We build small machining centres and have their feed motors made under contract. We need an AC servo motor with a built-in encoder that bolts to our slides and plugs into our drives. It starts, stops and reverses all day, in any position, in shop air of up to 40 °C, with coolant splashing its body. The shaft end runs in a dry coupling housing, but later machines will need an oil-tight shaft without new tooling. Fitters tighten the four M8 mounting screws from behind the flange, and must be able to change the encoder without drawing the rotor. It is a middle-priced product: cost counts, but so does a stopped machine. The maker is a motor works with machining, press, winding and assembly shops, and the usual suppliers of mouldings, forgings, castings, extrusions, sheet metal, sintered parts, springs and electronics.

| Need | Target or limit (mm) |
|---|---|
| Volume | 6,000 a year |
| Output | 850 W: 5.39 N m continuous at 1,500 rpm; 15 N m peak; 3,000 rpm at most |
| Drive | Three-phase 200 V; 7.6 A continuous, 21 A peak |
| Encoder | 8,192 pulses a turn, index and pole signals; 5 V, 350 mA at most |
| Shaft load | 490 N radial, 98 N axial either way |
| Bearing life | 20,000 h at 1,500 rpm |
| Flange | 130 square; four 9 holes on a 145 circle; pilot 110 h7, 6 high; 12 free ahead of the face inside the pilot |
| Shaft end | 19 h6, 40 usable, tip 58 from the flange face; key 5 x 5 x 25 |
| Plugs | MIL-DTL-5015: 18-10 power, 20-29 signals, both on one side, square to the shaft |
| Room | 290 behind the face; 125 from the axis on the plugs' side, without the cables' plugs; elsewhere within the flange square |
| Mass | 13.5 kg at most |

**Design reasoning**

**Torque from 7.6 A**

The drive gives 7.6 A for 5.39 N m, so I need 5.39 / 7.6 = 0.71 N m/A. The peak, 15 N m at 21 A, asks the same. For the shaft I put the 490 N at the very tip, and add the rotor's weight to the 98 N of thrust, because the motor may hang.

The flange fixes the width at 130 mm, and the M8 screws come in from behind. So the body is a barrel with four flat arms, and its corners stay open along the whole length. A 13 mm screw head passes the widest barrel, 127 mm, with 72.5 - 6.5 - 63.5 = 2.5 mm to spare.

Inside that I can have a rotor of 72.8 mm in a bore of 74, a gap of 0.6 mm. With a core 109.5 mm long, the shear in the gap at rated torque is 5.39 / (2π x 0.0367² x 0.1095) = 5.8 kPa. Ferrite magnets can do that. Rare-earth magnets would shorten the core, but I have the length and not the price. An induction rotor would take part of the 7.6 A for its own field and make heat inside the rotor.

The 24 ferrite arcs, 7 mm thick, sit in three rings on a laminated core, between small pips that place them. Each ring is turned 5° from the last, which spreads the three evenly over the 15° slot pitch against cogging. At 3,000 rpm a 28 g magnet pulls outward with 0.028 x 0.0325 x 314² = 90 N. Eight of them load the 0.375 mm glass band with about 8 MPa, of the several hundred that it can bear.

The stator has 24 slots and twelve coils of 32 turns, each spanning one pole. Its end turns cross, so they lie in two layers with a film between the phases, and take 18 mm at each end of the core. I estimate 0.75 N m/A with the magnets at 100 °C, still to be tested. At 3,000 rpm that makes 0.75 x 314 / √3 = 136 V between phases, and about 160 with cold magnets. The winding's own drop has yet to be added and held against the drive's 200. A phase has 128 turns of about 0.34 m in two 0.95 mm wires, or 0.70 Ω hot, so the copper loses 3 x 7.6² x 0.70 = 121 W.

**A frame that grips and cools**

That heat leaves through the frame. A die-cast frame needs draft: 1° over 194 mm would put 3.4 mm of extra metal on each side of the bore. A bare core between tie rods would let coolant in between the laminations. I choose an extrusion in 6063-T6, with fins along its length for nothing more than the die, and a flat top for the connector box and nameplate.

The core is 0.2 mm larger than its bore and goes into the frame at 160 °C, when the bore has grown by 0.37 mm. Aluminium outgrows steel here by 0.0013 mm a kelvin, so at 100 °C a nominal pair keeps 0.10 mm, and the loosest about half. With 4.5 mm of wall, 0.10 mm presses with 0.10 / 114 x 70,000 x 4.5 / 57 = 4.8 MPa. At a friction of 0.15 that holds about 1,600 N m, against 15. No pins or keys are needed.

**Bearings, and a shaft that grows**

The bearings' centres are 181 mm apart, and the tip is 73.5 mm ahead of the front one. So 490 N at the tip puts 490 x 254.9 / 181.4 = 689 N on the front bearing. A 6205 goes there, clamped in the bracket by a plate behind it and held on the shaft by a shoulder and a circlip. A 6204 behind slides in its seat against two nested wave washers, so the frame can grow. They press with 2 x 1.94 x 52 = 202 N. I estimate 150 N at the worst stack of lengths, against 98 N of thrust and 39 N of rotor weight together. That is too close for an estimate: the stack and the warm frame's growth must be added up before release, and a thicker shim can raise the force. The clamped 6205 carries the thrust regardless, but then with play. An O-ring in the seat keeps the sliding ring from creeping round.

With the thrusts adding up forward, the 6205 sees an equivalent load of about 1.0 kN. Against a rating of 14 kN that is 14³ = 2,740 million turns, or 30,000 h.

The shaft is C45. At the fillet behind the 19 mm end, 490 N x 41 mm over a section modulus of 673 mm³ gives 30 MPa. Tripled for the notch, that is 90 of the roughly 250 MPa that C45 endures in reversed bending, so the standard shaft end is no worry.

**Keeping that growth out of the encoder**

A glass disc with 2,048 lines, interpolated four times, gives 8,192 pulses. Its mask stands only 0.3 mm away. If the disc sat on the motor's shaft and the sensor on the bracket, the 214 mm between front bearing and disc would shift the gap by 214 x 11.7e-6 x 60 K = 0.15 mm, half of it. So the encoder is a unit with two 6802 bearings of its own. Its brass hub seats on the shaft's tail under one central M4 screw. A spring plate keeps the carrier from turning and lets it follow the shaft.

The bench sets the gap with shims under the board, and centres the disc by its track. An error of 0.01 mm at the 25 mm track radius is 0.023°, half a pulse. A 0.6 mm spacer holds the hub circlip's lugs off the bearing's outer ring, over which they would otherwise rub.

**Castings and seals**

The front bracket has thick corners and carries the bearing, so it is gravity die-cast in A356 and turned from both sides. The rear bracket, encoder cover, connector box and encoder carrier are thin-walled, and 6,000 a year should pay for pressure dies in A380. Laminations are stamped from 0.5 mm M400-50A.

Each bracket has an O-ring on its spigot, squeezed a fifth. Gaskets seal the cover, the box and both receptacles, and bonded seals sit under the six bracket screws whose holes would let coolant in. The shaft itself runs in an open gap of 0.5 mm. Ahead of it lies a 40 mm recess round a 24 mm collar with a lead-in taper, which leaves room for an oil seal.

**Leads first, rotor later**

The wound core is shrunk in from the rear, against a shoulder. The power leads then go up through a bush into the box, and are soldered while the frame is still open. Their slack is drawn back and laced to the end turns. The earth lead has its own screw on the frame, under the box. Next the rotor goes in from the front with its bracket, then the rear bracket, then the encoder. Direct current holds the rotor at a pole while the hub is turned by its flats to match. A fourteen-wire pigtail plugs into the board.

To change the encoder, a fitter removes four cover screws, the plug, the hub screw and two foot screws. The rotor stays in, but the new unit has to be set to the pole again.

**Against the brief**

| Target | Verdict |
|---|---|
| 5.39 and 15 N m at 7.6 and 21 A | To be tested; estimated 5.55 and 15.6 after 0.15 of drag |
| 3,000 rpm on 200 V | To be tested, once the winding's drop is worked out; 160 V of back-EMF cold |
| 8,192 pulses, index and pole signals | Met by the disc's and sensor's ratings; signals at the plug to be tested |
| Encoder supply, 350 mA | To be tested |
| 490 N radial, 98 N axial | Met, at the tip and either way; freedom from play not yet shown |
| 20,000 h | Met by rating, 30,000 h; grease life to be tested |
| Flange, shaft end, plugs | Met; the boss stands 10 mm ahead of the face, of 12 |
| Room | Met: 262 mm behind the face, 109 mm above the axis, 130 mm wide |
| 13.5 kg | Met at 12 kg, calculated |
| Reversing all day, any position | Position met, with the rotor's weight in the bearing sums; duty not shown: the slide's cycle must stay under 5.39 N m root mean square |
| 40 °C air, coolant | To be tested |
| Oil-tight shaft later | Not yet met: the room is there, but recess and collar still need a seal's fit and finish, with no new tooling |
| Mounting from behind, encoder change | Met |
| Middle price | Not costed; quotes for dies and bought parts are needed |

The torque margin is only 3%; if the test falls short, the core must grow into the 28 mm still free behind. The slot liners, wedges and separators are PET film, good for about 130 °C, and the loosest shrink fit lets go with the frame near the same temperature. The heat run has to show that both stay well below. Ferrite also costs inertia: core and magnets alone have about 15 kg cm².

design.py (build123d, millimetres) builds the pieces and their assembly, and ends with product, the parts list, where each made piece names the folder of its shop programs. Its other words: bodies: what moves as one, the first standing still; joins: how the copies of a body hold; joints: a tree, each at 0 in the pose drawn; flexible: thin and springy; cables: drawn only; order: each copy with the way it comes from, and how far; show: about six seconds of the product at work; stands: false if it is held, hung or bolted down; mounted: what a wall, door or bench holds; part_of: the larger machine; in_place: wound, tied or threaded where it sits; carries: the load of its use; yearly: how many are made in a year; spec: the ratings, loads, sizes and flows of such a product; drives: what moves each axis; tolerances: datums, sizes and fits that matter, by piece. Part 1 of 3:

FILE: design.py
"""AC servo motor, 850 W, 5.39 N m at 1500 rpm, with an optical encoder of 8192 pulses.

The pieces are drawn about the motor's axis: z toward the shaft's tip, y up, z = 0 at the flange face.
"""
import math

from build123d import *


# ---------------------------------------------------------------- all castings
STOCK, GRAVITY_STOCK = 0.5, 1.2  # left on machined faces of pressure and of gravity die castings
DRAFT = 1.5
CORE_DRAFT = 3
LEAD_IN = 0.5
SLIP = 0.06  # play of a spigot in its seat
CLEAR = {3: 3.4, 4: 4.5, 5: 5.5, 6: 6.6}  # clearance holes
PITCH = {3: 0.5, 4: 0.7, 5: 0.8, 6: 1.0}
SHEET_GASKET, FITTED_GASKET = 1.0, 0.8  # as cut, and squeezed
SPONGE_GASKET, FITTED_SPONGE = 2.0, 1.35  # closed-cell, soft enough for the cover to span its screws
O_CORD, O_DEPTH, O_WIDTH = 1.5, 1.2, 2.0  # O-ring and its groove
SPIGOT_WALL, O_AT = 4.5, 3.5  # both brackets
RIB_T = 3
BONDED_SEAL, SEAL_LIP_D, SEAL_LIP = (9, 6.8, 1), 5.7, 0.15  # M5: its steel ring carries the screw's head, and its lip seals the hole
SPOT_FACE_D, SPOT_FACE_DEEP = 9.5, 0.4

# ---------------------------------------------------------------- front bracket
FLANGE, FLANGE_R, FLANGE_T, FLANGE_EDGE, BRACKET_T = 130, 20, 10, 0.6, 13
AXIS_HEIGHT = FLANGE / 2
MOUNT_PCD, MOUNT_HOLE = 145, 9  # 130 servo flange
PILOT_D, PILOT_HIGH, PILOT_INSIDE = 110, 6, 102  # 110 h7 register
FLOOR_Z = 4
BOSS_D, BOSS_HIGH, BOSS_EDGE = 48, 10, 2
RECESS_D, RECESS_Z, SHAFT_HOLE = 40, -2, 25  # seat for the optional oil seal
POCKET_W, POCKET_FROM, POCKET_Z, POCKET_ANGLE = 16, 35, -1.5, 30
DIMPLE_D, DIMPLE_R, DIMPLE_DEEP = 3, 43, 2
TIE_PCD, TIE_ANGLE, TIE_CBORE, TIE_SUNK = 133, 60, 11, 7
PLATE_SCREW_R, PLATE_BOSS_D = 33.5, 11
FRONT_BEARING, FRONT_BEARING_Z = (25, 52, 15), -8  # 6205, sealed
FRONT_HUB_D, FRONT_RELIEF_D, RELIEF_DEEP = 60, 45, 3.5  # room for the circlip
PLATE_Z = FRONT_BEARING_Z - FRONT_BEARING[2]
FRONT_HUB_Z = PLATE_Z + 0.3  # the holding plate bears on the outer ring, also on the narrowest
FRONT_WEB_Z, FRONT_RIB_Z, FRONT_RIB_T, FRONT_SPIGOT_LONG = -5, -12, 5, 11

# ---------------------------------------------------------------- frame
FRAME_END = -207
FRAME_LONG = -FRAME_END - BRACKET_T
FIN_TIP, FIN_T, BARREL_D = 64.5, 2.2, 123
FIN_PLACES = (0, 5.3, 11, 17, 23.6, 30.4, 37.3)
TOP_FLAT, TOP_FIN, TOP_GROOVE_DEEP = 57, 32.8, 6
BOSS_GROOVE_DEEP = 2.2  # grooves over the screw bosses
FLANK = FIN_PLACES[-1] + FIN_T / 2
FINE_D, FINE_SUNK, FINE_PITCH = 1.2, 0.25, 1.5  # fine ribs
FLANK_RIBS, FLANK_RIB_AT, BARREL_RIBS, BARREL_RIB_STEP, FLANK_ROOT = 9, 56.5, 7, 1.5, 2.5
EXTRUDED_BORE, FRONT_SEAT_D, REAR_SEAT_D, REAR_SEAT_LONG = 111, 113, 115, 8
REAR_TIE = (55, -29.5)
FRONT_TAP_DEEP, REAR_TAP_DEEP, TOP_TAP_DEEP = 16, 13, 6.2
LEAD_HOLE, LEAD_AT = 18, (-2.8, 2.8)  # under the connector box
EARTH_AT, EARTH_ANGLE = (7, -7), 80  # on the frame's bare top, under the connector box
NAMEPLATE, NAMEPLATE_Z, NAMEPLATE_T, NAMEPLATE_R = (54, 72), -90, 0.5, 1.5
STUD_AT, STUD_D, STUD_LONG, STUD_HEAD, STUD_HOLE = (-20, 29), 2, 5, 3.7, 2.4

# ---------------------------------------------------------------- rear bracket and cover
REAR_LONG, ARM, REAR_BARREL_D, REAR_DRAFT = 48, 80, 127, 0.75
ARM_EDGE, ARM_ROOT = 1.5, 3
REAR_WALL, REAR_SPIGOT_LONG, ROOM_DRAFT, ROOM_CORNER = 3.8, 7, 1.2, 3
REAR_WEB_Z, REAR_FLOOR_Z, SEAT_Z, SEAT_D, TAIL_HOLE = -1, -4.5, -5.5, 106, 12
TIE_BOSS_R, TIE_SEAT_Z, TIE_CORE = 5.5, -13, 4.8  # raised seats give the bracket screws a length to stretch in
CORNER_CORE, CORNER_CORE_D, CORNER_CORE_DEEP = (60, -35), 4.6, 10  # keeps the wall even beside each seat
REAR_BEARING, CREEP_RING_Z = (20, 47, 14), 10  # 6204, sealed; an O-ring in the seat keeps its outer ring from creeping round
WAVE, WAVES = (46.6, 39.2, 0.6, 2.0), 2  # outside, bore, sheet, fitted height; 3.94 high when free, 52 N/mm: two nested press with 200 N
WAVES_HIGH = WAVE[3] + (WAVES - 1) * WAVE[2]
SHIM = (46.9, 37.1, 0.5)  # keeps the washer's crests off the aluminium
REAR_HUB_D, REAR_HUB_HIGH = 55, 17
REAR_RIB_HIGH, SMALL_BOSS_D, SMALL_BOSS_HIGH = 6, 8, 8
PAD_W, PAD_TOP, PAD_TAP_DEEP = 42, 68.5, 4.8
COVER_SCREW, COVER_BOSS_D, COVER_TAP_DEEP, COVER_BOSS_CORE, COVER_CORE_DEEP = (58, 33), 10, 10, 7, 35
COVER_T, COVER_INSET, COVER_LIP, COVER_LIP_D = 2.5, 1.2, 4, 117.4
COVER_CROWN_D, COVER_CROWN, COVER_PAD_D, GASKET_WEB = 88, 1.5, 6.5, 3.2

# ---------------------------------------------------------------- connectors (MIL-DTL-5015 box receptacles)
POWER_Z, SIGNAL_Z = -184, -234
BOX_SIDE, BOX_HIGH, BOX_CORNER, BOX_TOE, BOX_TOE_HIGH = 38, 21, 3, 2.5, 6
BOX_ROOM, BOX_ROOF, BOX_GASKET_HOLE = 31.5, 3, 29
BOX_SKIRT = 1.2  # it stands on the bare frame, which earths the box and sets the gasket's squeeze
BOX_GASKET_SIDE = BOX_SIDE - 2 * BOX_SKIRT - 0.4
BUSH_BORE, BUSH_LONG, BUSH_FLANGE_D, BUSH_FLANGE_T, BUSH_SQUEEZE = 15, 9, 19.5, 1.5, 0.4
POWER = dict(thread=28.6, mouth=24.4, flange=35, holes=27, back=25.4, hole=26.5)  # MS3102A18-10P
SIGNAL = dict(thread=31.8, mouth=27.6, flange=38, holes=29.4, back=28.6, hole=29.5)  # MS3102A20-29P
SHELL_FLANGE_T, SHELL_HIGH, SHELL_BACK, SHELL_HOLE = 3.2, 22.8, 11, 3.2
SHELL_PITCH, SHELL_TURNS, SHELL_GROOVE = 25.4 / 18, 11, 0.7  # 18 UNEF, for the cable plug's coupling nut
INSERT_TOP, PIN_TOP, CUP_LONG = 6, 18, 5
POWER_PIN_D, SIGNAL_PIN_D = 2.4, 1.6
LEAD_D = 2.2  # 1.25 mm2, class F
POWER_PINS = [(-3.5, -3.5), (-3.5, 3.5), (3.5, 3.5), (3.5, -3.5)]  # A is U, B is V, C is W, D is earth; the key, at -y, lies between D and A
SIGNAL_PINS = [(0, 0), *((r * math.cos(2 * math.pi * k / n), r * math.sin(2 * math.pi * k / n)) for r, n in ((4.6, 5), (9.2, 11)) for k in range(n))]

# ---------------------------------------------------------------- stator
LAMINATION_T, LAMINATIONS, CORE_Z = 0.5, 219, -50
CORE_LONG = LAMINATION_T * LAMINATIONS
CORE_MID = CORE_Z - CORE_LONG / 2
STATOR_D, STATOR_BORE = 114, 74
SHRINK_FIT = 0.2  # the frame goes on at 160 C; it outgrows the core by 0.0013 a kelvin, so the loosest pair still grips with 0.05 at 100 C
SLOTS, TOOTH_W, SLOT_MOUTH, SLOT_FROM, SLOT_TO, SLOT_CORNER = 24, 3.8, 2.6, 38.2, 51.4, 1.5
SLOT_STEP = 360 / SLOTS
SEAMS, SEAM_D = 4, 3  # grooves for the stack's weld seams
FILM_T, WEDGE_LAP, CUFF, FILM_PLAY = 0.35, 3, 3, 0.03
COILS, COIL_SPAN = 12, 3 * SLOT_STEP  # 32 turns of 2 x 0.95 wire
COIL_STEP = 360 / COILS
COIL_START, COIL_FINISH = -5, 5  # degrees from the middle of its rear end turn; all coils are wound the same way
BUNDLE, BUNDLE_CORNER, BUNDLE_BEND = (7, 9.5), 3, 0.5  # the section to which an end turn is pressed, radial by axial
LEG_PAST, LAYER_RISE = CUFF + 0.5, 8  # from the core's end: a leg leaves its slot's line, and has reached its layer
CREST_RISE = LAYER_RISE + BUNDLE_BEND + BUNDLE[1]
SEPARATOR_R, SEPARATOR_W, SEPARATOR_SEAM = 46, 12, 0.2  # it parts the outer layer of end turns from the inner, and so each phase from those that cross it
ELBOW_BULGE = 0.5  # an end turn stands out that much further where it turns into its legs
INNER_LAYER_R = SEPARATOR_R - 3 * FILM_PLAY - ELBOW_BULGE - BUNDLE[0] / 2
OUTER_LAYER_R = SEPARATOR_R + FILM_T + FILM_PLAY + BUNDLE[0] / 2
BINDING_D, BINDING_T, BINDING_W, BINDING_AT = 2 * (OUTER_LAYER_R + ELBOW_BULGE) + BUNDLE[0], 0.4, 8, 9

# ---------------------------------------------------------------- rotor
TIP_Z, END_D, END_LONG, END_FILLET = 58, 19, 40, 1  # 19 h6 shaft end
COLLAR_D, COLLAR_TAPER, COLLAR_ANGLE = 24, 2.5, 15  # the taper leads an oil seal's lip on
KEY_W, KEY_LONG, KEYWAY_DEEP, KEY_ANGLE = 5, 25, 3, 15
KEYWAY_W = KEY_W - 0.02  # P9
CENTRE_D = 4  # 60 degree centre holes
JOURNAL_FIT = 0.01  # k5 in the bearings' bores
UNDERCUT_W, UNDERCUT_DEEP = 2, 0.2  # for the grinding wheel
CLIP = dict(groove=23.9, slot=1.3, t=1.2, back=3, lug=4.4, lug_w=4, gap=4.2, hole=2)  # DIN 471 25 x 1.2
CLIP_EDGE = 1.7
FRONT_SHOULDER_D, REAR_SHOULDER_D, STOP_D, STOP_LONG = 31, 26, 40, 4
ROTOR_SEAT_D, ROTOR_FIT, ROTOR_CORE_D = 36, 0.04, 58  # over the crests of a straight knurl
BALANCE_D, BALANCE_T, BALANCE_BORE = 70, 3, ROTOR_SEAT_D - ROTOR_FIT  # the knurl cuts into the brass
POLES, MAGNET_RINGS, MAGNET_ARC, MAGNET_SKEW, MAGNET_D, GLUE = 8, 3, 40, 5, 72, 0.05
MAGNET_STEP, RING_LAMINATIONS = CORE_LONG / MAGNET_RINGS, LAMINATIONS // MAGNET_RINGS
MAGNET_LONG = 36  # within 0.1; it clears the plates and the next stacks' pips, also on a stack that is half a lamination short
PIP_W, PIP_HIGH = 2.35, 1.2  # between the magnets, which have 0.09 of play to each side
BAND_D = 72.8
TAIL_D, TAIL_PLAY, TAIL_EDGE, TAIL_CENTRE_D, TAIL_TAP_DEEP = 10, 0.01, 0.8, 5, 10  # g6, with a tapped centre hole
CENTRE_DEEP, TAIL_CENTRE_DEEP = (d / 2 / math.tan(math.radians(30)) for d in (CENTRE_D, TAIL_CENTRE_D))
HOLDING_D, HOLDING_BORE, HOLDING_T, HOLDING_EAR = 62, 45, 6, 12

# ---------------------------------------------------------------- encoder: z runs rearward from the carrier's front face
# It is a unit with bearings of its own, set up on the bench. It rides on the shaft's tail, and a spring plate keeps its carrier from turning.
CARRIER_D, CARRIER_T, CARRIER_RIM, CARRIER_BOSS_D, CARRIER_RIB_D, CARRIER_RIB_T = 78, 3, 7, 31, 21.5, 2.6
CARRIER_REGISTER_D = CARRIER_D - 2 * STOCK  # turned with the front seat, and gripped for the rear one
ENCODER_BEARING = (15, 24, 5)  # 6802, shielded
ENCODER_WAVE, ENCODER_SHIM = (23.6, 19.5, 0.3, 1.2), (23.9, 17.1, 0.2)  # the washer is 2.2 high when free, and presses with 30 N
CARRIER_RIB_Z = ENCODER_BEARING[2] + ENCODER_WAVE[3] + ENCODER_SHIM[2]
DISC_BEARING_Z = CARRIER_RIB_Z + CARRIER_RIB_T
CARRIER_BOSS_HIGH = DISC_BEARING_Z + ENCODER_BEARING[2]
SPRING_T, SPRING_BEND, SPRING_HIGH, SPRING_D, SPRING_BORE = 0.4, 1.6, 6, 48, 30
EAR_W, EAR_LEG, EAR_END, EAR_CORNER, EAR_ANGLE = 22, 37, 50, 2, 120
EAR_SCREW_R, EAR_SLOT, EAR_TAP_DEEP = 45, 10, 8  # the slots' angle trims the pole signals to the winding
LED_NOTCH_D = 7  # keeps the earthed spring plate off the LED's rim and bare leads
SPRING_SCREW_R, SPRING_PAD_D, SPRING_PAD_HIGH, SPRING_BOSS_HIGH = 19.5, 7, 1, 6
POST_R, POST_D, POST_TAP_DEEP, POST_ANGLES = 34.5, 6, 7, (60, 180, 310)
TRACK_R, TOWER_D, TOWER_BORE, LED_HOLE, LENS_PLAY = 25, 11, 7, 4.8, 0.1
LED_CAN, LED_FLANGE, LED_CHIP_Z, LED_LEAD = (4.7, 2.7), (5.4, 0.3), 1.5, 4  # TO-46 with a flat window
LENS_D, LENS_EDGE, LENS_BULGE, LENS_BACK = 8, 1.5, 1.5, 10  # f 12; the LED's point lies in its focus
LENS_Z = LED_CHIP_Z + LENS_BACK
HUB_Z, HUB_FLOOR_Z, HUB_TOP, HUB_EDGE, HUB_DRILL = -3.1, 15, 27, 0.3, 9.7
HUB_SHOULDER_D, HUB_FLANGE_D, HUB_FLANGE_T, HUB_SPIGOT_D, HUB_FLATS, HUB_FLATS_LONG = 17.5, 24, 2, 14, 12, 4
HUB_CLIP = dict(groove=14.3, slot=1.1, t=1, back=2.2, lug=3.6, lug_w=3.4, gap=3.3, hole=1.7)  # DIN 471 15 x 1
HUB_SPACER = (HUB_SHOULDER_D, 15.1, 0.6)  # bears on the 6802's inner ring only, and holds the circlip's lugs off its outer ring and shield
DISC_Z, DISC_D, DISC_T, DISC_BORE = 17, 56, 1, 14.4  # the bore's play lets the disc be centred by its track
OPTICAL_GAP, BOARD_SHIM = 0.3, (6, 3.1, 0.5)  # the shims are chosen in steps of 0.1, by a feeler gauge between disc and mask
MASK, SENSOR = (5, 4, 0.5), (6, 5, 2.2)
BOARD_Z = DISC_Z + DISC_T + OPTICAL_GAP + MASK[2] + SENSOR[2]
POST_HIGH = BOARD_Z - BOARD_SHIM[2]
BOARD_D, BOARD_T, BOARD_BORE, BOARD_HOLE = 78, 1.6, 17, 3.7  # the holes' play sets the mask to the track
SOCKET, SOCKET_R = (4.2, 3.05, 3.4), 34  # Molex PicoBlade, side entry: depth, width with one way, height
PLUG, PLUG_IN, PLUG_GRIP, PLUG_PITCH = (5, 1.75, 2.4), 3.2, 0.04, 1.25
WAYS, LED_WAYS, LED_SOCKET_ANGLE, HEADER_PIN, CONTACT, PIN_IN = 14, 2, 270, 0.3, 0.8, 2.4
PIGTAIL_R, WIRE_D = 48, 0.8
ENCODER_Z = FRAME_END + SEAT_Z - SPRING_HIGH - SPRING_PAD_HIGH
TAIL_Z = ENCODER_Z - HUB_FLOOR_Z

# ---------------------------------------------------------------- small standard parts
LUG_T, LUG_LONG, LUG_BARREL = 0.8, 12, 3.3
SPRING_WASHER, WASHER = (7.6, 4.1, 0.9), (7, 3.2, 0.5)  # DIN 127 B M4, ISO 7089 M3
CAP_HEADS = {4: (7, 3), 5: (8.5, 4), 6: (10, 5)}  # ISO 4762: head and key
PAN_HEADS = {3: (5.6, 2.4), 4: (8, 3.1)}  # ISO 7045: head and its height


def polar(radius, angle):
    return radius * math.cos(math.radians(angle)), radius * math.sin(math.radians(angle))


def quarters(point):
    """A point and its three copies, a quarter turn apart."""
    x, y = point
    return [(x, y), (-y, x), (-x, -y), (y, -x)]


def square(side):
    return quarters((side / 2, side / 2))


def lean(depth, angle):
    return depth * math.tan(math.radians(angle))


def half_section(points):
    """A face to revolve about z, from (radius, z) or (radius, z, corner radius)."""
    with BuildSketch() as section:
        Polygon(*[p[:2] for p in points], align=None)
        for p in points:
            if len(p) == 3:
                fillet(section.vertices().sort_by_distance((p[0], p[1], 0))[0], p[2])
    return Plane.XZ * section.sketch


def drafted(sketch, start, end, angle):
    """The sketch's faces extruded from z = start to z = end, their sides leaning in by that angle."""
    neutral, solids = Plane((0, 0, start), z_dir=(0, 0, end - start)), []
    for face in sketch.faces():
        with BuildPart() as prism:
            extrude(Pos(0, 0, start) * face, amount=abs(end - start), dir=neutral.z_dir)
            draft(prism.faces().filter_by(lambda f: abs(f.normal_at().Z) < 0.5), neutral, angle)
        solids.append(prism.solid())
    return solids


def taper(d, high, angle):
    """A drafted boss or core pin, d across at z = 0."""
    with BuildPart() as pin:
        revolve(half_section([(0, 0), (d / 2, 0), (d / 2 - lean(abs(high), angle), high), (0, high)]), Axis.Z)
    return pin.part


def drilled_deep(thread, deep):
    return deep + 2 * PITCH[thread]


def tapped(thread, deep):
    """A blind tapped hole along -z: the thread, then the tap drill's run-out and its 140 degree point."""
    r, core, floor = thread / 2, (thread - PITCH[thread]) / 2, -drilled_deep(thread, deep)
    with BuildPart() as hole:
        revolve(half_section([(0, 0), (r, 0), (r, -deep), (core, -deep), (core, floor), (0, floor - lean(core, 20))]), Axis.Z)
    return hole.part


def cross(inset=0.0, edge=ARM_EDGE, root=ARM_ROOT):
    """The body's outline: four arms on a barrel."""
    with BuildSketch() as outline:
        RectangleRounded(FLANGE - 2 * inset, ARM - 2 * inset, edge)
        RectangleRounded(ARM - 2 * inset, FLANGE - 2 * inset, edge)
        Circle(REAR_BARREL_D / 2 - inset)
        fillet([v for v in outline.vertices() if abs(math.hypot(v.X, v.Y) - REAR_BARREL_D / 2 + inset) < 0.01], root)
    return outline.sketch


def spigot_cut(seat_d, long, z, way):
    """What the lathe takes off round a spigot that stands on the face at z and points that way."""
    r, root, far = (seat_d - SLIP) / 2, seat_d / 2 - O_DEPTH, FLANGE
    steps = [(far, 0), (r, 0), (r, O_AT - O_WIDTH / 2), (root, O_AT - O_WIDTH / 2), (root, O_AT + O_WIDTH / 2), (r, O_AT + O_WIDTH / 2),
             (r, long - LEAD_IN), (r - 2 * LEAD_IN, long + LEAD_IN), (far, long + LEAD_IN)]
    return half_section([(x, z + way * h) for x, h in steps])


MOUNT_HOLES = quarters(polar(MOUNT_PCD / 2, 45))
FRONT_TIES = quarters(polar(TIE_PCD / 2, TIE_ANGLE))
REAR_TIES = quarters(REAR_TIE)
COVER_SCREWS = quarters(COVER_SCREW)
PLATE_SCREWS = [(PLATE_SCREW_R, 0), (-PLATE_SCREW_R, 0)]
DIMPLES = [polar(DIMPLE_R, POCKET_ANGLE + 120 * k) for k in range(3)]
STUDS = [STUD_AT, (-STUD_AT[0], -STUD_AT[1])]
EAR_SCREWS = [polar(EAR_SCREW_R, EAR_ANGLE + a) for a in (0, 180)]
SPRING_SCREWS = [polar(SPRING_SCREW_R, EAR_ANGLE + a) for a in (90, 270)]
POSTS = [polar(POST_R, a) for a in POST_ANGLES]
REAR_INSET = lean(REAR_LONG + STOCK, REAR_DRAFT)
UP = Rot(-90, 0, 0)  # stands a piece on the motor's top
BACK = Rot(0, 180, 0)  # turns a piece to face the rear


def front_bracket_casting():
    stock, web_z = GRAVITY_STOCK, FRONT_WEB_Z
    ring_r, relief_r = FRONT_SEAT_D / 2 - SPIGOT_WALL, FRONT_RELIEF_D / 2 - stock
    back_z, end_z, spigot_r = -BRACKET_T - stock, -BRACKET_T - FRONT_SPIGOT_LONG, FRONT_SEAT_D / 2 + stock
    hole_r, bore_r, floor_z, hub_z = SHAFT_HOLE / 2 - stock, FRONT_BEARING[1] / 2 - stock, FRONT_BEARING_Z - stock, FRONT_HUB_Z - stock
    with BuildSketch() as flange:
        RectangleRounded(FLANGE, FLANGE, FLANGE_R)
    with BuildSketch() as pockets:
        with PolarLocations(POCKET_FROM + POCKET_W, 3, POCKET_ANGLE):
            Rectangle(2 * POCKET_W, POCKET_W + 0.4)
        Circle(PILOT_INSIDE / 2 - 0.6, mode=Mode.INTERSECT)
        fillet(pockets.vertices(), 1.5)
    with BuildSketch() as ribs:
        with PolarLocations((FRONT_HUB_D / 2 + ring_r) / 2, 4, 45):
            Rectangle(ring_r - FRONT_HUB_D / 2 + 3, FRONT_RIB_T)
    with BuildSketch() as screw_bosses:
        with Locations(*PLATE_SCREWS):
            Circle(PLATE_BOSS_D / 2 + 0.5)
    with BuildPart() as casting:
        add(drafted(flange.sketch, stock, -FLANGE_T, DRAFT))
        add(drafted(cross(0.4), -FLANGE_T, back_z, DRAFT))
        Cylinder(ring_r + 2, 4 * BRACKET_T, mode=Mode.SUBTRACT)
        revolve(half_section([
            (0, BOSS_HIGH), (BOSS_D / 2, BOSS_HIGH, BOSS_EDGE),  # the boss is cast shut, and carries a riser
            (BOSS_D / 2 + 0.4, FLOOR_Z, 2.5), (PILOT_INSIDE / 2 + 0.3, FLOOR_Z, 0.8), (PILOT_INSIDE / 2 + 0.7, PILOT_HIGH + stock),
            (PILOT_D / 2 + stock, PILOT_HIGH + stock), (PILOT_D / 2 + stock + 0.3, stock), (spigot_r + 0.2, stock),
            (spigot_r + 0.2, back_z), (spigot_r, end_z), (ring_r + 0.4, end_z), (ring_r - 0.4, web_z, 3),
            (FRONT_HUB_D / 2 + 0.8, web_z, 3), (FRONT_HUB_D / 2, hub_z), (bore_r + 0.1, hub_z), (bore_r - 0.5, floor_z, 1.5),
            (relief_r, floor_z, 1), (relief_r - 0.3, floor_z + RELIEF_DEEP, 1.5), (hole_r, floor_z + RELIEF_DEEP, 2), (hole_r - 1, FLOOR_Z, 4), (0, FLOOR_Z)]), Axis.Z)
        add(drafted(ribs.sketch, web_z + 1, FRONT_RIB_Z, CORE_DRAFT))
        fillet(casting.edges(Select.NEW), 1.5)
        add(drafted(screw_bosses.sketch, web_z + 1, hub_z, DRAFT))
        add(drafted(pockets.sketch, FLOOR_Z + 1, POCKET_Z, CORE_DRAFT), mode=Mode.SUBTRACT)
        fillet(casting.edges().filter_by_position(Axis.Z, POCKET_Z - 0.01, POCKET_Z + 0.01).filter_by(Plane.XY), 0.8)
    return casting.part


def make_front_bracket():
    pilot, bore, faced = PILOT_D / 2, FRONT_BEARING[1] / 2, PLATE_SCREW_R + PLATE_BOSS_D
    top, relief_z = BOSS_HIGH + 1, FRONT_BEARING_Z + RELIEF_DEEP
    with BuildPart() as bracket:
        add(front_bracket_casting())
        revolve(half_section([(FLANGE, 0), (pilot, 0), (pilot, PILOT_HIGH - LEAD_IN), (pilot - LEAD_IN, PILOT_HIGH), (PILOT_INSIDE / 2 - 2, PILOT_HIGH),
                              (PILOT_INSIDE / 2 - 2, top), (FLANGE, top)]), Axis.Z, mode=Mode.SUBTRACT)
        revolve(spigot_cut(FRONT_SEAT_D, FRONT_SPIGOT_LONG, -BRACKET_T, -1), Axis.Z, mode=Mode.SUBTRACT)
        revolve(half_section([
            (0, top), (RECESS_D / 2 + LEAD_IN, top), (RECESS_D / 2 + LEAD_IN, BOSS_HIGH), (RECESS_D / 2, BOSS_HIGH - LEAD_IN), (RECESS_D / 2, RECESS_Z),
            (SHAFT_HOLE / 2, RECESS_Z), (SHAFT_HOLE / 2, relief_z), (FRONT_RELIEF_D / 2, relief_z), (FRONT_RELIEF_D / 2, FRONT_BEARING_Z), (bore, FRONT_BEARING_Z),
            (bore, FRONT_HUB_Z + LEAD_IN), (bore + LEAD_IN, FRONT_HUB_Z), (faced, FRONT_HUB_Z), (faced, FRONT_HUB_Z - 2), (0, FRONT_HUB_Z - 2)]), Axis.Z, mode=Mode.SUBTRACT)
        chamfer(bracket.faces().filter_by(Plane.XY).sort_by_distance((FLANGE / 2, 0, 0))[0].outer_wire().edges(), FLANGE_EDGE)
        with Locations(*MOUNT_HOLES):
            Hole(MOUNT_HOLE / 2)
        with Locations(*FRONT_TIES):
            CounterBoreHole(CLEAR[6] / 2, TIE_CBORE / 2, TIE_SUNK)
        with Locations(*[(x, y, FLOOR_Z) for x, y in PLATE_SCREWS]):
            CounterBoreHole(CLEAR[5] / 2, SPOT_FACE_D / 2, SPOT_FACE_DEEP)
        with Locations(*[(x, y, POCKET_Z) for x, y in DIMPLES]):
            Hole(DIMPLE_D / 2, DIMPLE_DEEP)
    return bracket.part


def frame_profile():
    """The extruded section. The underside is finned like the sides."""
    fins = sorted({s * p for p in FIN_PLACES for s in (1, -1)})
    boss_from, boss_top = FIN_PLACES[-3], FIN_TIP - BOSS_GROOVE_DEEP
    with BuildSketch() as profile:
        Circle(BARREL_D / 2)
        for side in (0, 180, 270):
            with Locations(*[Rot(0, 0, side) * Pos(FIN_TIP / 2, -p) for p in fins]):
                SlotOverall(FIN_TIP, FIN_T)
            with Locations(*[Rot(0, 0, side) * Pos(boss_top - FINE_SUNK, -(a + b) / 2 + s * FINE_PITCH / 2) for a, b in zip(fins[-3:], fins[-2:]) for s in (1, -1)]):
                Circle(FINE_D / 2)
        with Locations(*[Rot(0, 0, side) * Pos(boss_top / 2, -(boss_from + FIN_PLACES[-1]) / 2) for side in (0, 90, 180, 270)]):  # screw bosses
            Rectangle(boss_top, FIN_PLACES[-1] - boss_from)
        with Locations((0, FIN_TIP / 2)):
            RectangleRounded(TOP_FLAT, FIN_TIP, 0.8)
        with Locations((0, (FIN_TIP - TOP_GROOVE_DEEP) / 2)):
            Rectangle(2 * FIN_PLACES[-1], FIN_TIP - TOP_GROOVE_DEEP)
        with Locations(*[(s * p, FIN_TIP / 2) for p in (TOP_FIN, FIN_PLACES[-1]) for s in (1, -1)]):
            SlotOverall(FIN_TIP, FIN_T, rotation=90)
        fillet([v for v in profile.vertices() if abs(min(abs(v.X), abs(v.Y)) - FLANK) < 0.01 and abs(math.hypot(v.X, v.Y) - BARREL_D / 2) < 0.01], FLANK_ROOT)
        with GridLocations(2 * (FLANK - FINE_SUNK), 2 * FLANK_RIB_AT, 2, 2):
            with GridLocations(0, FINE_PITCH, 1, FLANK_RIBS):
                Circle(FINE_D / 2)
        with Locations(*[polar(BARREL_D / 2 - FINE_SUNK, 45 + 90 * q + BARREL_RIB_STEP * (k - (BARREL_RIBS - 1) / 2)) for q in range(4) for k in range(BARREL_RIBS)]):
            Circle(FINE_D / 2)
        Circle(EXTRUDED_BORE / 2, mode=Mode.SUBTRACT)
    return profile.sketch


def frame_bore():
    """Radius and z of the bore, from the front end: spigot seat, the stator's shoulder and seat, spigot seat."""
    front, stator, rear = FRONT_SEAT_D / 2, STATOR_D / 2, REAR_SEAT_D / 2
    shoulder, step = CORE_Z + BRACKET_T, REAR_SEAT_LONG - FRAME_LONG
    return [(front + LEAD_IN, 0), (front, -2 * LEAD_IN), (front, shoulder), (stator, shoulder), (stator, step + 2 * LEAD_IN), (rear, step),
            (rear, 2 * LEAD_IN - FRAME_LONG), (rear + LEAD_IN, -FRAME_LONG)]


def make_frame():
    box_place, plate_place = (Pos(0, FIN_TIP, z + BRACKET_T) * UP for z in (POWER_Z, NAMEPLATE_Z))
    with BuildPart() as frame:
        extrude(frame_profile(), amount=-FRAME_LONG)
        revolve(half_section([(0, 0), *frame_bore(), (0, -FRAME_LONG)]), Axis.Z, mode=Mode.SUBTRACT)
        with Locations(*FRONT_TIES):
            add(tapped(6, FRONT_TAP_DEEP), mode=Mode.SUBTRACT)
        with Locations(*[Pos(x, y, -FRAME_LONG) * BACK for x, y in REAR_TIES]):
            add(tapped(5, REAR_TAP_DEEP), mode=Mode.SUBTRACT)
        with Locations(box_place):
            with Locations(LEAD_AT):
                Hole(LEAD_HOLE / 2, 12)
            with Locations(EARTH_AT):
                Hole(4 / 2, 12)
            with Locations(*square(POWER["holes"])):
                add(tapped(3, TOP_TAP_DEEP), mode=Mode.SUBTRACT)
        with Locations(plate_place):
            with Locations(*STUDS):
                Hole(STUD_D / 2, STUD_LONG + 1)
    return frame.part


def screw_corners(radius, screws=COVER_SCREWS):
    """The corner of each arm that has one of those screws, out from that radius round the screw."""
    with BuildSketch() as corners:
        with Locations(*[(x + math.copysign(radius, x), y + math.copysign(radius, y)) for x, y in screws]):
            RectangleRounded(4 * radius, 4 * radius, radius)
    return corners.sketch


def encoder_room(inset=0.0, boss_r=COVER_BOSS_D / 2):
    """The mouth of the rear bracket's hollow, with the bosses for the cover's screws."""
    with BuildSketch() as mouth:
        add(cross(REAR_INSET + REAR_WALL + inset, ROOM_CORNER, ARM_ROOT + 1))
        add(screw_corners(boss_r), mode=Mode.SUBTRACT)
        fillet([v for v in mouth.vertices() if sharp(mouth.sketch, v)], ROOM_CORNER - 1)
    return mouth.sketch


def sharp(sketch, vertex):
    """Whether two edges of the sketch meet at an angle there."""
    ways = [e % end for e in sketch.edges() for end in (0, 1) if (e @ end - Vector(vertex)).length < 1e-4]
    return abs(ways[0].dot(ways[1])) < 0.99


def rear_bracket_casting():
    ring_r, bore_r = REAR_SEAT_D / 2 - SPIGOT_WALL, REAR_BEARING[1] / 2 - STOCK
    back_z, mid_z = -REAR_LONG - STOCK, (REAR_WEB_Z + REAR_FLOOR_Z) / 2
    pad_top = PAD_TOP + STOCK + REAR_INSET
    with BuildSketch() as outline:
        add(cross())
        with Locations((0, pad_top / 2)):  # pad for the receptacle
            Rectangle(PAD_W + REAR_INSET, pad_top)
    with BuildSketch() as ribs:
        with PolarLocations((REAR_HUB_D / 2 + ring_r) / 2, 6):
            Rectangle(ring_r - REAR_HUB_D / 2 + 3, RIB_T + 0.4)
    with BuildSketch() as seats:
        add(screw_corners(TIE_BOSS_R, REAR_TIES))
        add(cross(REAR_WALL / 2), mode=Mode.INTERSECT)
    with BuildPart() as casting:
        add(drafted(outline.sketch, STOCK, back_z, REAR_DRAFT))
        add(drafted(encoder_room(), back_z, REAR_FLOOR_Z, ROOM_DRAFT), mode=Mode.SUBTRACT)
        add(drafted(seats.sketch, mid_z, TIE_SEAT_Z - SPOT_FACE_DEEP, CORE_DRAFT))
        fillet(casting.faces().filter_by(Plane.XY).sort_by(Axis.Z)[-2].edges(), 0.5)
        with Locations((0, 0, mid_z)):
            Cylinder(ring_r + 1, REAR_SPIGOT_LONG, align=(Align.CENTER, Align.CENTER, Align.MIN), mode=Mode.SUBTRACT)
        revolve(half_section([
            (0, STOCK), (bore_r - 0.6, STOCK, 1), (bore_r + 0.1, REAR_HUB_HIGH), (REAR_HUB_D / 2, REAR_HUB_HIGH, 1), (REAR_HUB_D / 2 + 0.7, REAR_WEB_Z, 1.5),
            (ring_r, REAR_WEB_Z, 1.5), (ring_r + 0.4, REAR_SPIGOT_LONG), (REAR_SEAT_D / 2 + STOCK, REAR_SPIGOT_LONG), (REAR_SEAT_D / 2 + STOCK + 0.2, STOCK),
            (REAR_SEAT_D / 2 + STOCK + 0.2, REAR_FLOOR_Z), (SEAT_D / 2 + 1, REAR_FLOOR_Z), (SEAT_D / 2 - STOCK, SEAT_Z - STOCK), (0, SEAT_Z - STOCK)]), Axis.Z)
        add(drafted(ribs.sketch, mid_z, REAR_RIB_HIGH, DRAFT))
        fillet(casting.edges(Select.NEW), 0.8)
        with Locations((0, 0, mid_z)), PolarLocations(EAR_SCREW_R, 2, 180 - EAR_ANGLE):
            add(taper(SMALL_BOSS_D + 0.6, SMALL_BOSS_HIGH - mid_z, DRAFT))
        with Locations(*[(x, y, STOCK) for x, y in REAR_TIES]):
            add(taper(TIE_CORE, TIE_SEAT_Z + 1, 2.5), mode=Mode.SUBTRACT)
        with Locations(*[(x, y, STOCK) for x, y in quarters(CORNER_CORE)]):
            add(taper(CORNER_CORE_D, -CORNER_CORE_DEEP, 2.5), mode=Mode.SUBTRACT)
        with Locations(*[(x, y, STOCK) for x, y in COVER_SCREWS]):  # the cover's bosses are cored from both ends
            add(taper(COVER_BOSS_CORE, -COVER_CORE_DEEP, 1.8), mode=Mode.SUBTRACT)
        with Locations(*[(x, y, back_z) for x, y in COVER_SCREWS]):
            add(taper(3.2, COVER_TAP_DEEP - 1, CORE_DRAFT), mode=Mode.SUBTRACT)
    return casting.part


def make_rear_bracket():
    bore, through = REAR_BEARING[1] / 2, TAIL_HOLE / 2
    groove = [(bore + deep, CREEP_RING_Z + side * O_WIDTH / 2) for deep, side in ((0, 1), (O_DEPTH, 1), (O_DEPTH, -1), (0, -1))]
    with BuildPart() as bracket:
        add(rear_bracket_casting())
        revolve(spigot_cut(REAR_SEAT_D, REAR_SPIGOT_LONG, 0, 1), Axis.Z, mode=Mode.SUBTRACT)
        revolve(half_section([
            (0, REAR_HUB_HIGH), (bore + LEAD_IN, REAR_HUB_HIGH), (bore, REAR_HUB_HIGH - LEAD_IN), *groove, (bore, 0), (through, 0),
            (through, SEAT_Z), (SEAT_D / 2 + 1, SEAT_Z), (SEAT_D / 2 + 1, -REAR_LONG), (FLANGE, -REAR_LONG),
            (FLANGE, -REAR_LONG - 1), (0, -REAR_LONG - 1)]), Axis.Z, mode=Mode.SUBTRACT)
        split(bisect_by=Plane.XZ.offset(-PAD_TOP), keep=Keep.TOP)
        with Locations(Pos(0, PAD_TOP, SIGNAL_Z - FRAME_END) * UP):
            Hole(SIGNAL["hole"] / 2, 12)
            with Locations(*square(SIGNAL["holes"])):
                add(tapped(3, PAD_TAP_DEEP), mode=Mode.SUBTRACT)
        with Locations(*[Pos(x, y, TIE_SEAT_Z - SPOT_FACE_DEEP) * BACK for x, y in REAR_TIES]):
            CounterBoreHole(CLEAR[5] / 2, SPOT_FACE_D / 2, SPOT_FACE_DEEP)
        with Locations(*[Pos(x, y, -REAR_LONG) * BACK for x, y in COVER_SCREWS]):
            add(tapped(4, COVER_TAP_DEEP), mode=Mode.SUBTRACT)
        with Locations(*[Pos(-x, y, SEAT_Z) * BACK for x, y in EAR_SCREWS]):
            add(tapped(3, EAR_TAP_DEEP), mode=Mode.SUBTRACT)
    return bracket.part


def encoder_cover_casting():
    """Its sealing face is z = 0. It stands on a pad at each screw, a round lip centres it and a low crown stiffens it."""
    lip, crown = COVER_LIP_D / 2, COVER_CROWN_D / 2
    with BuildPart() as casting:
        add(drafted(cross(REAR_INSET + COVER_INSET, ROOM_CORNER), 0, -COVER_T, CORE_DRAFT))
        fillet(casting.faces().sort_by(Axis.Z)[0].edges(), 1.2)
        Hole(lip - 1)
        revolve(half_section([(lip, -COVER_T), (lip, 0), (lip - 0.3, COVER_LIP, 0.6), (lip - 2.2, COVER_LIP, 0.6), (lip - 2.5, 0, 1), (crown + 2, 0, 3),
                              (crown - 1, -COVER_CROWN, 2), (0, -COVER_CROWN), (0, -COVER_CROWN - COVER_T), (crown, -COVER_CROWN - COVER_T, 3),
                              (crown + 3, -COVER_T, 2)]), Axis.Z)
        with Locations(*COVER_SCREWS):
            add(taper(COVER_PAD_D, FITTED_SPONGE, CORE_DRAFT))
    return casting.part


def make_encoder_cover():
    with BuildPart() as cover:
        add(encoder_cover_casting())
        with Locations(*COVER_SCREWS):
            Hole(CLEAR[4] / 2)
    return cover.part


def make_cover_gasket():
    """It runs inside the screws."""
    notch_r = COVER_PAD_D / 2 + 0.25
    with BuildPart() as gasket:
        with BuildSketch() as band:
            add(cross(REAR_INSET + 0.8, ROOM_CORNER))
            add(screw_corners(notch_r), mode=Mode.SUBTRACT)
            fillet([v for v in band.vertices() if sharp(band.sketch, v)], 1.5)
            add(encoder_room(0.3, notch_r + GASKET_WEB), mode=Mode.SUBTRACT)
        extrude(amount=SPONGE_GASKET)
    return gasket.part


def connector_box_casting():
    front = -BOX_SIDE / 2
    with BuildPart() as casting:
        with BuildSketch():
            RectangleRounded(BOX_SIDE, BOX_SIDE, BOX_CORNER)
        extrude(amount=BOX_HIGH, taper=DRAFT)
        fillet(casting.faces().sort_by(Axis.Z)[-1].edges(), 0.6)
        with BuildSketch():
            with Locations((0, front)):
                RectangleRounded(BOX_SIDE - 1, 2 * BOX_TOE, 1)
        toe = extrude(amount=BOX_TOE_HIGH, taper=DRAFT, mode=Mode.PRIVATE)
        add(split(toe, Plane((0, front, BOX_TOE_HIGH - 0.5), z_dir=(0, -1, 1.4)), Keep.BOTTOM, mode=Mode.PRIVATE))
        with BuildSketch():
            RectangleRounded(BOX_SIDE - 2 * BOX_SKIRT, BOX_SIDE - 2 * BOX_SKIRT, BOX_CORNER - 0.5)
        extrude(amount=FITTED_GASKET, taper=2 * CORE_DRAFT, mode=Mode.SUBTRACT)
        deep = BOX_HIGH - BOX_ROOF
        revolve(half_section([(0, 0), (BOX_ROOM / 2, 0), (BOX_ROOM / 2 - lean(deep, 2.5), deep, 1), (0, deep)]), Axis.Z, mode=Mode.SUBTRACT)
    return casting.part


def make_connector_box():
    with BuildPart() as box:
        add(connector_box_casting())
        Hole(POWER["hole"] / 2)
        with Locations(*square(POWER["holes"])):
            Hole(CLEAR[3] / 2)
    return box.part


def square_gasket(side, hole, screws):
    with BuildPart() as gasket:
        with BuildSketch():
            RectangleRounded(side, side, BOX_CORNER)
            Circle(hole / 2, mode=Mode.SUBTRACT)
            with Locations(*square(screws)):
                Circle(CLEAR[3] / 2, mode=Mode.SUBTRACT)
        extrude(amount=SHEET_GASKET)
    return gasket.part


def make_box_gasket():
    return square_gasket(BOX_GASKET_SIDE, BOX_GASKET_HOLE, POWER["holes"])


def make_lead_bush():
    bore, body, flange = BUSH_BORE / 2, (LEAD_HOLE + BUSH_SQUEEZE) / 2, BUSH_FLANGE_D / 2
    with BuildPart() as bush:
        revolve(half_section([(bore, BUSH_FLANGE_T, 0.7), (flange, BUSH_FLANGE_T, 0.7), (flange, 0), (body, 0), (body, -BUSH_LONG, 0.8), (bore, -BUSH_LONG, 0.8)]), Axis.Z)
    return bush.part


def make_receptacle_gasket(size):
    return square_gasket(size["flange"], size["hole"], size["holes"])


def insert_rim(size):
    """Where the insert lies in its shell, held by a collar."""
    r = size["back"] / 2 - 1.5
    return [(r, -SHELL_BACK), (r, -6), (r + 0.6, -6), (r + 0.6, -3), (r, -3), (r, INSERT_TOP)]


def make_receptacle_shell(size):
    thread, mouth, back = size["thread"] / 2, size["mouth"] / 2, size["back"] / 2
    ridges = [(thread - SHELL_GROOVE * (1 - k % 2), SHELL_HIGH - k * SHELL_PITCH / 2) for k in range(2 * SHELL_TURNS + 1)]  # the thread as rings
    with BuildPart() as shell:
        with BuildSketch():
            RectangleRounded(size["flange"], size["flange"], BOX_CORNER)
            Circle(back - 1, mode=Mode.SUBTRACT)
            with Locations(*square(size["holes"])):
                Circle(SHELL_HOLE / 2, mode=Mode.SUBTRACT)
        extrude(amount=SHELL_FLANGE_T)
        revolve(half_section([(back - 1.5, -SHELL_BACK), (back, -SHELL_BACK), (back, 0), (thread - SHELL_GROOVE, 0), *ridges[::-1],
                              (mouth, SHELL_HIGH), (mouth, INSERT_TOP), *insert_rim(size)[:0:-1]]), Axis.Z)
        with Locations((0, -mouth, INSERT_TOP)):  # polarising key
            Box(2.4, 2.4, SHELL_HIGH - INSERT_TOP - 2, align=(Align.CENTER, Align.CENTER, Align.MIN))
    return shell.part


def make_receptacle_insert(size, pins, pin_d):
    with BuildPart() as insert:
        revolve(half_section([(0, -SHELL_BACK), *insert_rim(size), (0, INSERT_TOP)]), Axis.Z)
        with Locations(*pins):
            Hole(pin_d / 2)
    return insert.part


def make_receptacle_pin(d):
    r, cup_z = d / 2, -SHELL_BACK - CUP_LONG
    with BuildPart() as pin:
        revolve(half_section([(0, PIN_TOP), (r, PIN_TOP, 0.9 * r), (r, INSERT_TOP + 1), (r + 0.4, INSERT_TOP), (r, INSERT_TOP),
                              (r, -SHELL_BACK), (r + 0.4, -SHELL_BACK), (r + 0.4, cup_z), (0, cup_z)]), Axis.Z)
    return pin.part


def make_nameplate():
    with BuildPart() as plate:
        with BuildSketch():
            RectangleRounded(*NAMEPLATE, NAMEPLATE_R)
            with Locations(*STUDS):
                Circle(STUD_HOLE / 2, mode=Mode.SUBTRACT)
        extrude(amount=NAMEPLATE_T)
    return plate.part


def make_drive_stud():
    with BuildPart() as stud:
        revolve(half_section([(0, 1.2), (STUD_HEAD / 2, 1.2, 1.1), (STUD_HEAD / 2, 0), (STUD_D / 2 + 0.02, 0), (STUD_D / 2 + 0.02, 0.6 - STUD_LONG),
                              (STUD_D / 2 - 0.2, -STUD_LONG), (0, -STUD_LONG)]), Axis.Z)
    return stud.part


def slot_half(x, inset=0.0):
    """Half the width, at radius x, of a slot between parallel teeth."""
    half_step = math.radians(SLOT_STEP / 2)
    return x * math.tan(half_step) - (TOOTH_W / 2 + inset) / math.cos(half_step)


def slot_room(start, inset=0.0):
    """A slot along +x from that radius, smaller all round by inset."""
    end = SLOT_TO - inset
    with BuildSketch() as room:
        Polygon((start, -slot_half(start, inset)), (end, -slot_half(end, inset)), (end, slot_half(end, inset)), (start, slot_half(start, inset)), align=None)
        fillet(room.vertices().group_by(Axis.X)[-1], SLOT_CORNER - inset)
    return room.sketch


def make_stator_lamination():
    with BuildPart() as lamination:
        with BuildSketch():
            Circle((STATOR_D + SHRINK_FIT) / 2)
            Circle(STATOR_BORE / 2, mode=Mode.SUBTRACT)
            with PolarLocations(0, SLOTS, SLOT_STEP / 2):
                add(slot_room(SLOT_FROM), mode=Mode.SUBTRACT)
            with PolarLocations(STATOR_BORE / 2, SLOTS, SLOT_STEP / 2):
                Rectangle(4, SLOT_MOUTH, mode=Mode.SUBTRACT)
            with PolarLocations(STATOR_D / 2, SEAMS, 45):
                Circle(SEAM_D / 2, mode=Mode.SUBTRACT)
        extrude(amount=-LAMINATION_T)
    return lamination.part


FILM_FROM = SLOT_FROM + FILM_PLAY


def inside_films(start, films):
    """What that many layers of film leave of a slot."""
    return slot_room(start, FILM_PLAY + films * (FILM_T + FILM_PLAY))


def make_slot_liner():
    with BuildPart() as liner:
        with BuildSketch():
            add(inside_films(FILM_FROM, 0))
            add(slot_room(FILM_FROM - 1, FILM_PLAY + FILM_T), mode=Mode.SUBTRACT)
        extrude(amount=CORE_LONG / 2 + CUFF, both=True)
    return liner.part

def make_slot_wedge():
    """A channel that shuts the slot's mouth; its legs lap the liner's."""
    with BuildPart() as wedge:
        with BuildSketch():
            add(inside_films(FILM_FROM, 1))
            add(slot_room(FILM_FROM + FILM_T, 2 * (FILM_PLAY + FILM_T)), mode=Mode.SUBTRACT)
            Rectangle(2 * (FILM_FROM + WEDGE_LAP), STATOR_BORE, mode=Mode.INTERSECT)
        extrude(amount=CORE_LONG / 2 + CUFF, both=True)
    return wedge.part


def make_coil(layer_r):
    """Two sides in their slots; at each end they lean over to the layer at that radius, and join there in an arch."""
    straight, top = CORE_LONG / 2 + LEG_PAST, CORE_LONG / 2 + LAYER_RISE
    bend_r = BUNDLE[1] / 2 + BUNDLE_BEND
    arch = COIL_SPAN / 2 - math.degrees(math.atan(bend_r / layer_r))
    side, elbow = Rot(0, 0, -COIL_SPAN / 2), Plane.XY.offset(top).rotated((0, 0, -arch))
    with BuildSketch() as in_slot:
        add(inside_films(FILM_FROM + WEDGE_LAP + FILM_PLAY, 1))
        add(inside_films(FILM_FROM + FILM_T + FILM_PLAY, 2))
    with BuildSketch(Plane.XY.offset(straight).rotated((0, 0, -COIL_SPAN / 2))) as leaving:
        add(inside_films(FILM_FROM + FILM_T + FILM_PLAY, 2))
        fillet(leaving.vertices().group_by(Axis.X)[0], 1)
    with BuildSketch(elbow) as in_layer:
        with Locations((layer_r, -bend_r)):
            RectangleRounded(*BUNDLE, BUNDLE_CORNER)
    with BuildPart() as coil:
        extrude(side * in_slot.sketch, amount=straight)
        loft([leaving.sketch, in_layer.sketch], ruled=True)
        bend = Axis(elbow.origin, elbow.x_dir)
        revolve(in_layer.sketch, bend.reverse(), 90)
        revolve(in_layer.sketch.rotate(bend, -90), Axis.Z, arch)
        mirror(about=Plane.XZ)
        mirror(about=Plane.XY)
    return coil.part


def make_phase_separator():
    """A strip that is rolled to a ring."""
    with BuildPart() as separator:
        add(ring(2 * (SEPARATOR_R + FILM_T), 2 * SEPARATOR_R, SEPARATOR_W))
        Box(2 * SEPARATOR_R, SEPARATOR_SEAM, SEPARATOR_W, align=(Align.MIN, Align.CENTER, Align.MIN), mode=Mode.SUBTRACT)
    return separator.part


def ring(outside, bore, high):
    with BuildPart() as piece:
        with BuildSketch():
            Circle(outside / 2)
            Circle(bore / 2, mode=Mode.SUBTRACT)
        extrude(amount=high)
    return piece.part


def make_binding():
    return ring(BINDING_D + 2 * BINDING_T, BINDING_D, BINDING_W)


REAR_BEARING_Z = FRAME_END + SHIM[2] + WAVES_HIGH
CLIP_Z = FRONT_BEARING_Z - (CLIP["slot"] - CLIP["t"]) / 2  # where the circlip's groove starts
STOP_Z = CORE_Z + BALANCE_T
SEAT_END_Z = CORE_Z - CORE_LONG - BALANCE_T - 2


def shaft_profile():
    """Radius and z from the tip to the tail; a third number rounds the corner."""
    end, collar, shoulder, stop = END_D / 2, COLLAR_D / 2, FRONT_SHOULDER_D / 2, STOP_D / 2
    front, rear = ((b[0] + JOURNAL_FIT) / 2 for b in (FRONT_BEARING, REAR_BEARING))
    seat, waist, tail = (ROTOR_SEAT_D + ROTOR_FIT) / 2, REAR_SHOULDER_D / 2, (TAIL_D - TAIL_PLAY) / 2
    collar_z, rear_z, c = TIP_Z - END_LONG - END_FILLET, REAR_BEARING_Z + REAR_BEARING[2], LEAD_IN
    journal_z = CLIP_Z + CLIP["slot"] + CLIP_EDGE
    return [(end - c, TIP_Z), (end, TIP_Z - c), (end, collar_z, END_FILLET), (collar - lean(COLLAR_TAPER, COLLAR_ANGLE), collar_z), (collar, collar_z - COLLAR_TAPER),
            (collar, journal_z + 1), (front, journal_z), (front, PLATE_Z), (shoulder - c, PLATE_Z), (shoulder, PLATE_Z - c),
            (shoulder, STOP_Z + STOP_LONG, 2), (stop - c, STOP_Z + STOP_LONG), (stop, STOP_Z + STOP_LONG - c), (stop, STOP_Z), (seat, STOP_Z),
            (seat, SEAT_END_Z + 1.5), (seat - c, SEAT_END_Z), (waist, SEAT_END_Z, 2), (waist, rear_z + c), (waist - c, rear_z), (rear, rear_z),
            (rear, REAR_BEARING_Z), (rear - c, REAR_BEARING_Z - 1), (tail, REAR_BEARING_Z - 1, 1), (tail, TAIL_Z + TAIL_EDGE), (tail - TAIL_EDGE, TAIL_Z)]


def shaft_grooves():
    """Root radius and both ends of the undercut at each bearing's shoulder, and of the circlip's groove."""
    rear_z = REAR_BEARING_Z + REAR_BEARING[2]
    return [(FRONT_BEARING[0] / 2 - UNDERCUT_DEEP, PLATE_Z, PLATE_Z + UNDERCUT_W), (REAR_BEARING[0] / 2 - UNDERCUT_DEEP, rear_z, rear_z - UNDERCUT_W),
            (CLIP["groove"] / 2, CLIP_Z, CLIP_Z + CLIP["slot"])]


def key_outline(wide):
    """One end round, the other flush with the shaft's tip."""
    with BuildSketch() as outline:
        SlotOverall(2 * KEY_LONG, wide)
        Rectangle(KEY_LONG, KEY_W, align=(Align.MIN, Align.CENTER), mode=Mode.INTERSECT)
    return outline.sketch


KEY_PLACE = Plane((END_D / 2 - KEYWAY_DEEP, 0, TIP_Z), x_dir=(0, 0, -1), z_dir=(1, 0, 0)).location


def make_shaft():
    with BuildPart() as shaft:
        revolve(half_section([(0, TIP_Z - CENTRE_DEEP), (CENTRE_D / 2, TIP_Z), *shaft_profile(), (TAIL_CENTRE_D / 2, TAIL_Z), (0, TAIL_Z + TAIL_CENTRE_DEEP)]), Axis.Z)
        with Locations(Pos(0, 0, TAIL_Z) * BACK):
            add(tapped(4, TAIL_TAP_DEEP), mode=Mode.SUBTRACT)
        for root, start, end in shaft_grooves():
            revolve(half_section([(root, start), (root + 1, start), (root + 1, end), (root, end)]), Axis.Z, mode=Mode.SUBTRACT)
        extrude(KEY_PLACE * key_outline(KEYWAY_W), amount=KEY_W, mode=Mode.SUBTRACT)
    return shaft.part


def make_key():
    with BuildPart() as key:
        extrude(key_outline(KEY_W), amount=KEY_W)
    return key.part


def make_circlip(size):
    inner, back, lug, lug_w, gap, hole = size["groove"] / 2, *(size[name] for name in ("back", "lug", "lug_w", "gap", "hole"))
    across = (gap + lug_w) / 2
    with BuildPart() as clip:
        with BuildSketch() as flat:
            with Locations((0, 0.2 * back)):
                Circle(inner + 0.8 * back)
            with Locations((-across, -0.6 * inner), (across, -0.6 * inner)):
                Rectangle(lug_w, inner + lug, align=(Align.CENTER, Align.MAX))
            Circle(inner + lug, mode=Mode.INTERSECT)
            Circle(inner, mode=Mode.SUBTRACT)
            Rectangle(gap, inner + 2 * lug, align=(Align.CENTER, Align.MAX), mode=Mode.SUBTRACT)
            fillet(flat.vertices(), 0.15 * back)
            with Locations(*[(x, -math.sqrt((inner + lug - hole) ** 2 - across ** 2)) for x in (across, -across)]):
                Circle(hole / 2, mode=Mode.SUBTRACT)
        extrude(amount=size["t"])
    return clip.part


def rotor_outline():
    with BuildSketch() as outline:
        Circle(ROTOR_CORE_D / 2)
        with PolarLocations(ROTOR_CORE_D / 2, POLES, (MAGNET_ARC + 360 / POLES) / 2):
            RectangleRounded(2 * PIP_HIGH, PIP_W, 0.5)
    return outline.sketch


def make_rotor_lamination():
    with BuildPart() as lamination:
        with BuildSketch():
            add(rotor_outline())
            Circle(ROTOR_SEAT_D / 2, mode=Mode.SUBTRACT)
        extrude(amount=LAMINATION_T)
    return lamination.part


def make_balancing_plate():
    return ring(BALANCE_D, BALANCE_BORE, BALANCE_T)


def make_magnet():
    inner, outer, half = ROTOR_CORE_D / 2 + GLUE, MAGNET_D / 2, MAGNET_LONG / 2
    with BuildPart() as magnet:
        revolve(half_section([(inner, -half), (outer, -half), (outer, half), (inner, half)]), Axis.Z, MAGNET_ARC)
    return magnet.part


def make_rotor_band():
    return ring(BAND_D, MAGNET_D + GLUE, CORE_LONG)


def holding_outline():
    with BuildSketch() as outline:
        Circle(HOLDING_D / 2)
        SlotCenterToCenter(2 * PLATE_SCREW_R, HOLDING_EAR)
        fillet([v for v in outline.vertices() if sharp(outline.sketch, v)], 3)
    return outline.sketch


def make_holding_plate():
    with BuildPart() as plate:
        with BuildSketch():
            add(holding_outline())
            Circle(HOLDING_BORE / 2, mode=Mode.SUBTRACT)
        extrude(amount=HOLDING_T)
        with Locations(*PLATE_SCREWS):
            Hole(5 / 2)
    return plate.part


def race(size, play=0.0):
    bore, outside, wide = size
    r, mid, ridge = (bore + 0.32 * (outside - bore)) / 2 + play, wide / 2, (outside - bore) / 27
    half = ridge + play / 2
    return [(r, 0), (r, mid - half - ridge), (r + ridge, mid - half), (r + ridge, mid + half), (r, mid + half + ridge), (r, wide)]


def make_inner_ring(size):
    with BuildPart() as inner:
        revolve(half_section([(size[0] / 2, 0), *race(size), (size[0] / 2, size[2])]), Axis.Z)
    return inner.part


def make_outer_ring(size):
    r, wide = size[1] / 2, size[2]
    with BuildPart() as outer:
        revolve(half_section([(r, 0.3), (r - 0.3, 0), *race(size, 0.02), (r - 0.3, wide), (r, wide - 0.3)]), Axis.Z)
    return outer.part


def make_wave_washer(size):
    outside, inside, thick, high = size
    wave = (high - thick) / 2
    rims = [Edge.make_spline([(*polar(d / 2, a), wave + wave * math.cos(math.radians(3 * a))) for a in range(0, 360, 10)], periodic=True) for d in (inside, outside)]
    with BuildPart() as washer:
        extrude(Face.make_surface_from_curves(*rims), amount=thick, dir=(0, 0, 1))
    return washer.part


def make_shim(size):
    return ring(*size)


def make_o_ring(bore):
    with BuildPart() as o_ring:
        Torus((bore + O_CORD) / 2, O_CORD / 2)
    return o_ring.part


def encoder_carrier_casting():
    rim, boss, top = CARRIER_D / 2, CARRIER_BOSS_D / 2, CARRIER_BOSS_HIGH
    core, tower_high = CARRIER_RIB_D / 2 - STOCK, LENS_Z + LENS_EDGE
    with BuildPart() as casting:
        revolve(half_section([
            (rim, 0), (rim - 0.2, CARRIER_RIM, 0.6), (rim - 2.3, CARRIER_RIM, 0.6), (rim - 2.6, CARRIER_T, 1), (boss + 0.3, CARRIER_T, 1), (boss, top, 0.6),
            (core + 0.5, top), (core - 0.3, 0)]), Axis.Z)
        with Locations(*[(x, y, CARRIER_T / 2) for x, y in POSTS]):
            add(taper(POST_D + 1, POST_HIGH + STOCK - CARRIER_T / 2, DRAFT))
        with Locations((0, -TRACK_R, CARRIER_T / 2)):
            add(taper(TOWER_D + 0.6, tower_high - CARRIER_T / 2, DRAFT))
        with Locations((0, -TRACK_R, tower_high)):
            add(taper(TOWER_BORE - 2 * STOCK, CARRIER_T + 1 - tower_high, CORE_DRAFT), mode=Mode.SUBTRACT)
        with Locations(*SPRING_SCREWS):
            add(taper(SPRING_PAD_D + 2, SPRING_BOSS_HIGH, DRAFT))
            add(taper(SPRING_PAD_D, -SPRING_PAD_HIGH, CORE_DRAFT))
    return casting.part


def carrier_bore():
    """Radius and z from the rear: a bearing seat on each side of a rib."""
    seat, rib, c = ENCODER_BEARING[1] / 2, CARRIER_RIB_D / 2, HUB_EDGE
    return [(seat + c, CARRIER_BOSS_HIGH), (seat, CARRIER_BOSS_HIGH - c), (seat, DISC_BEARING_Z), (rib, DISC_BEARING_Z),
            (rib, CARRIER_RIB_Z), (seat, CARRIER_RIB_Z), (seat, c), (seat + c, 0)]
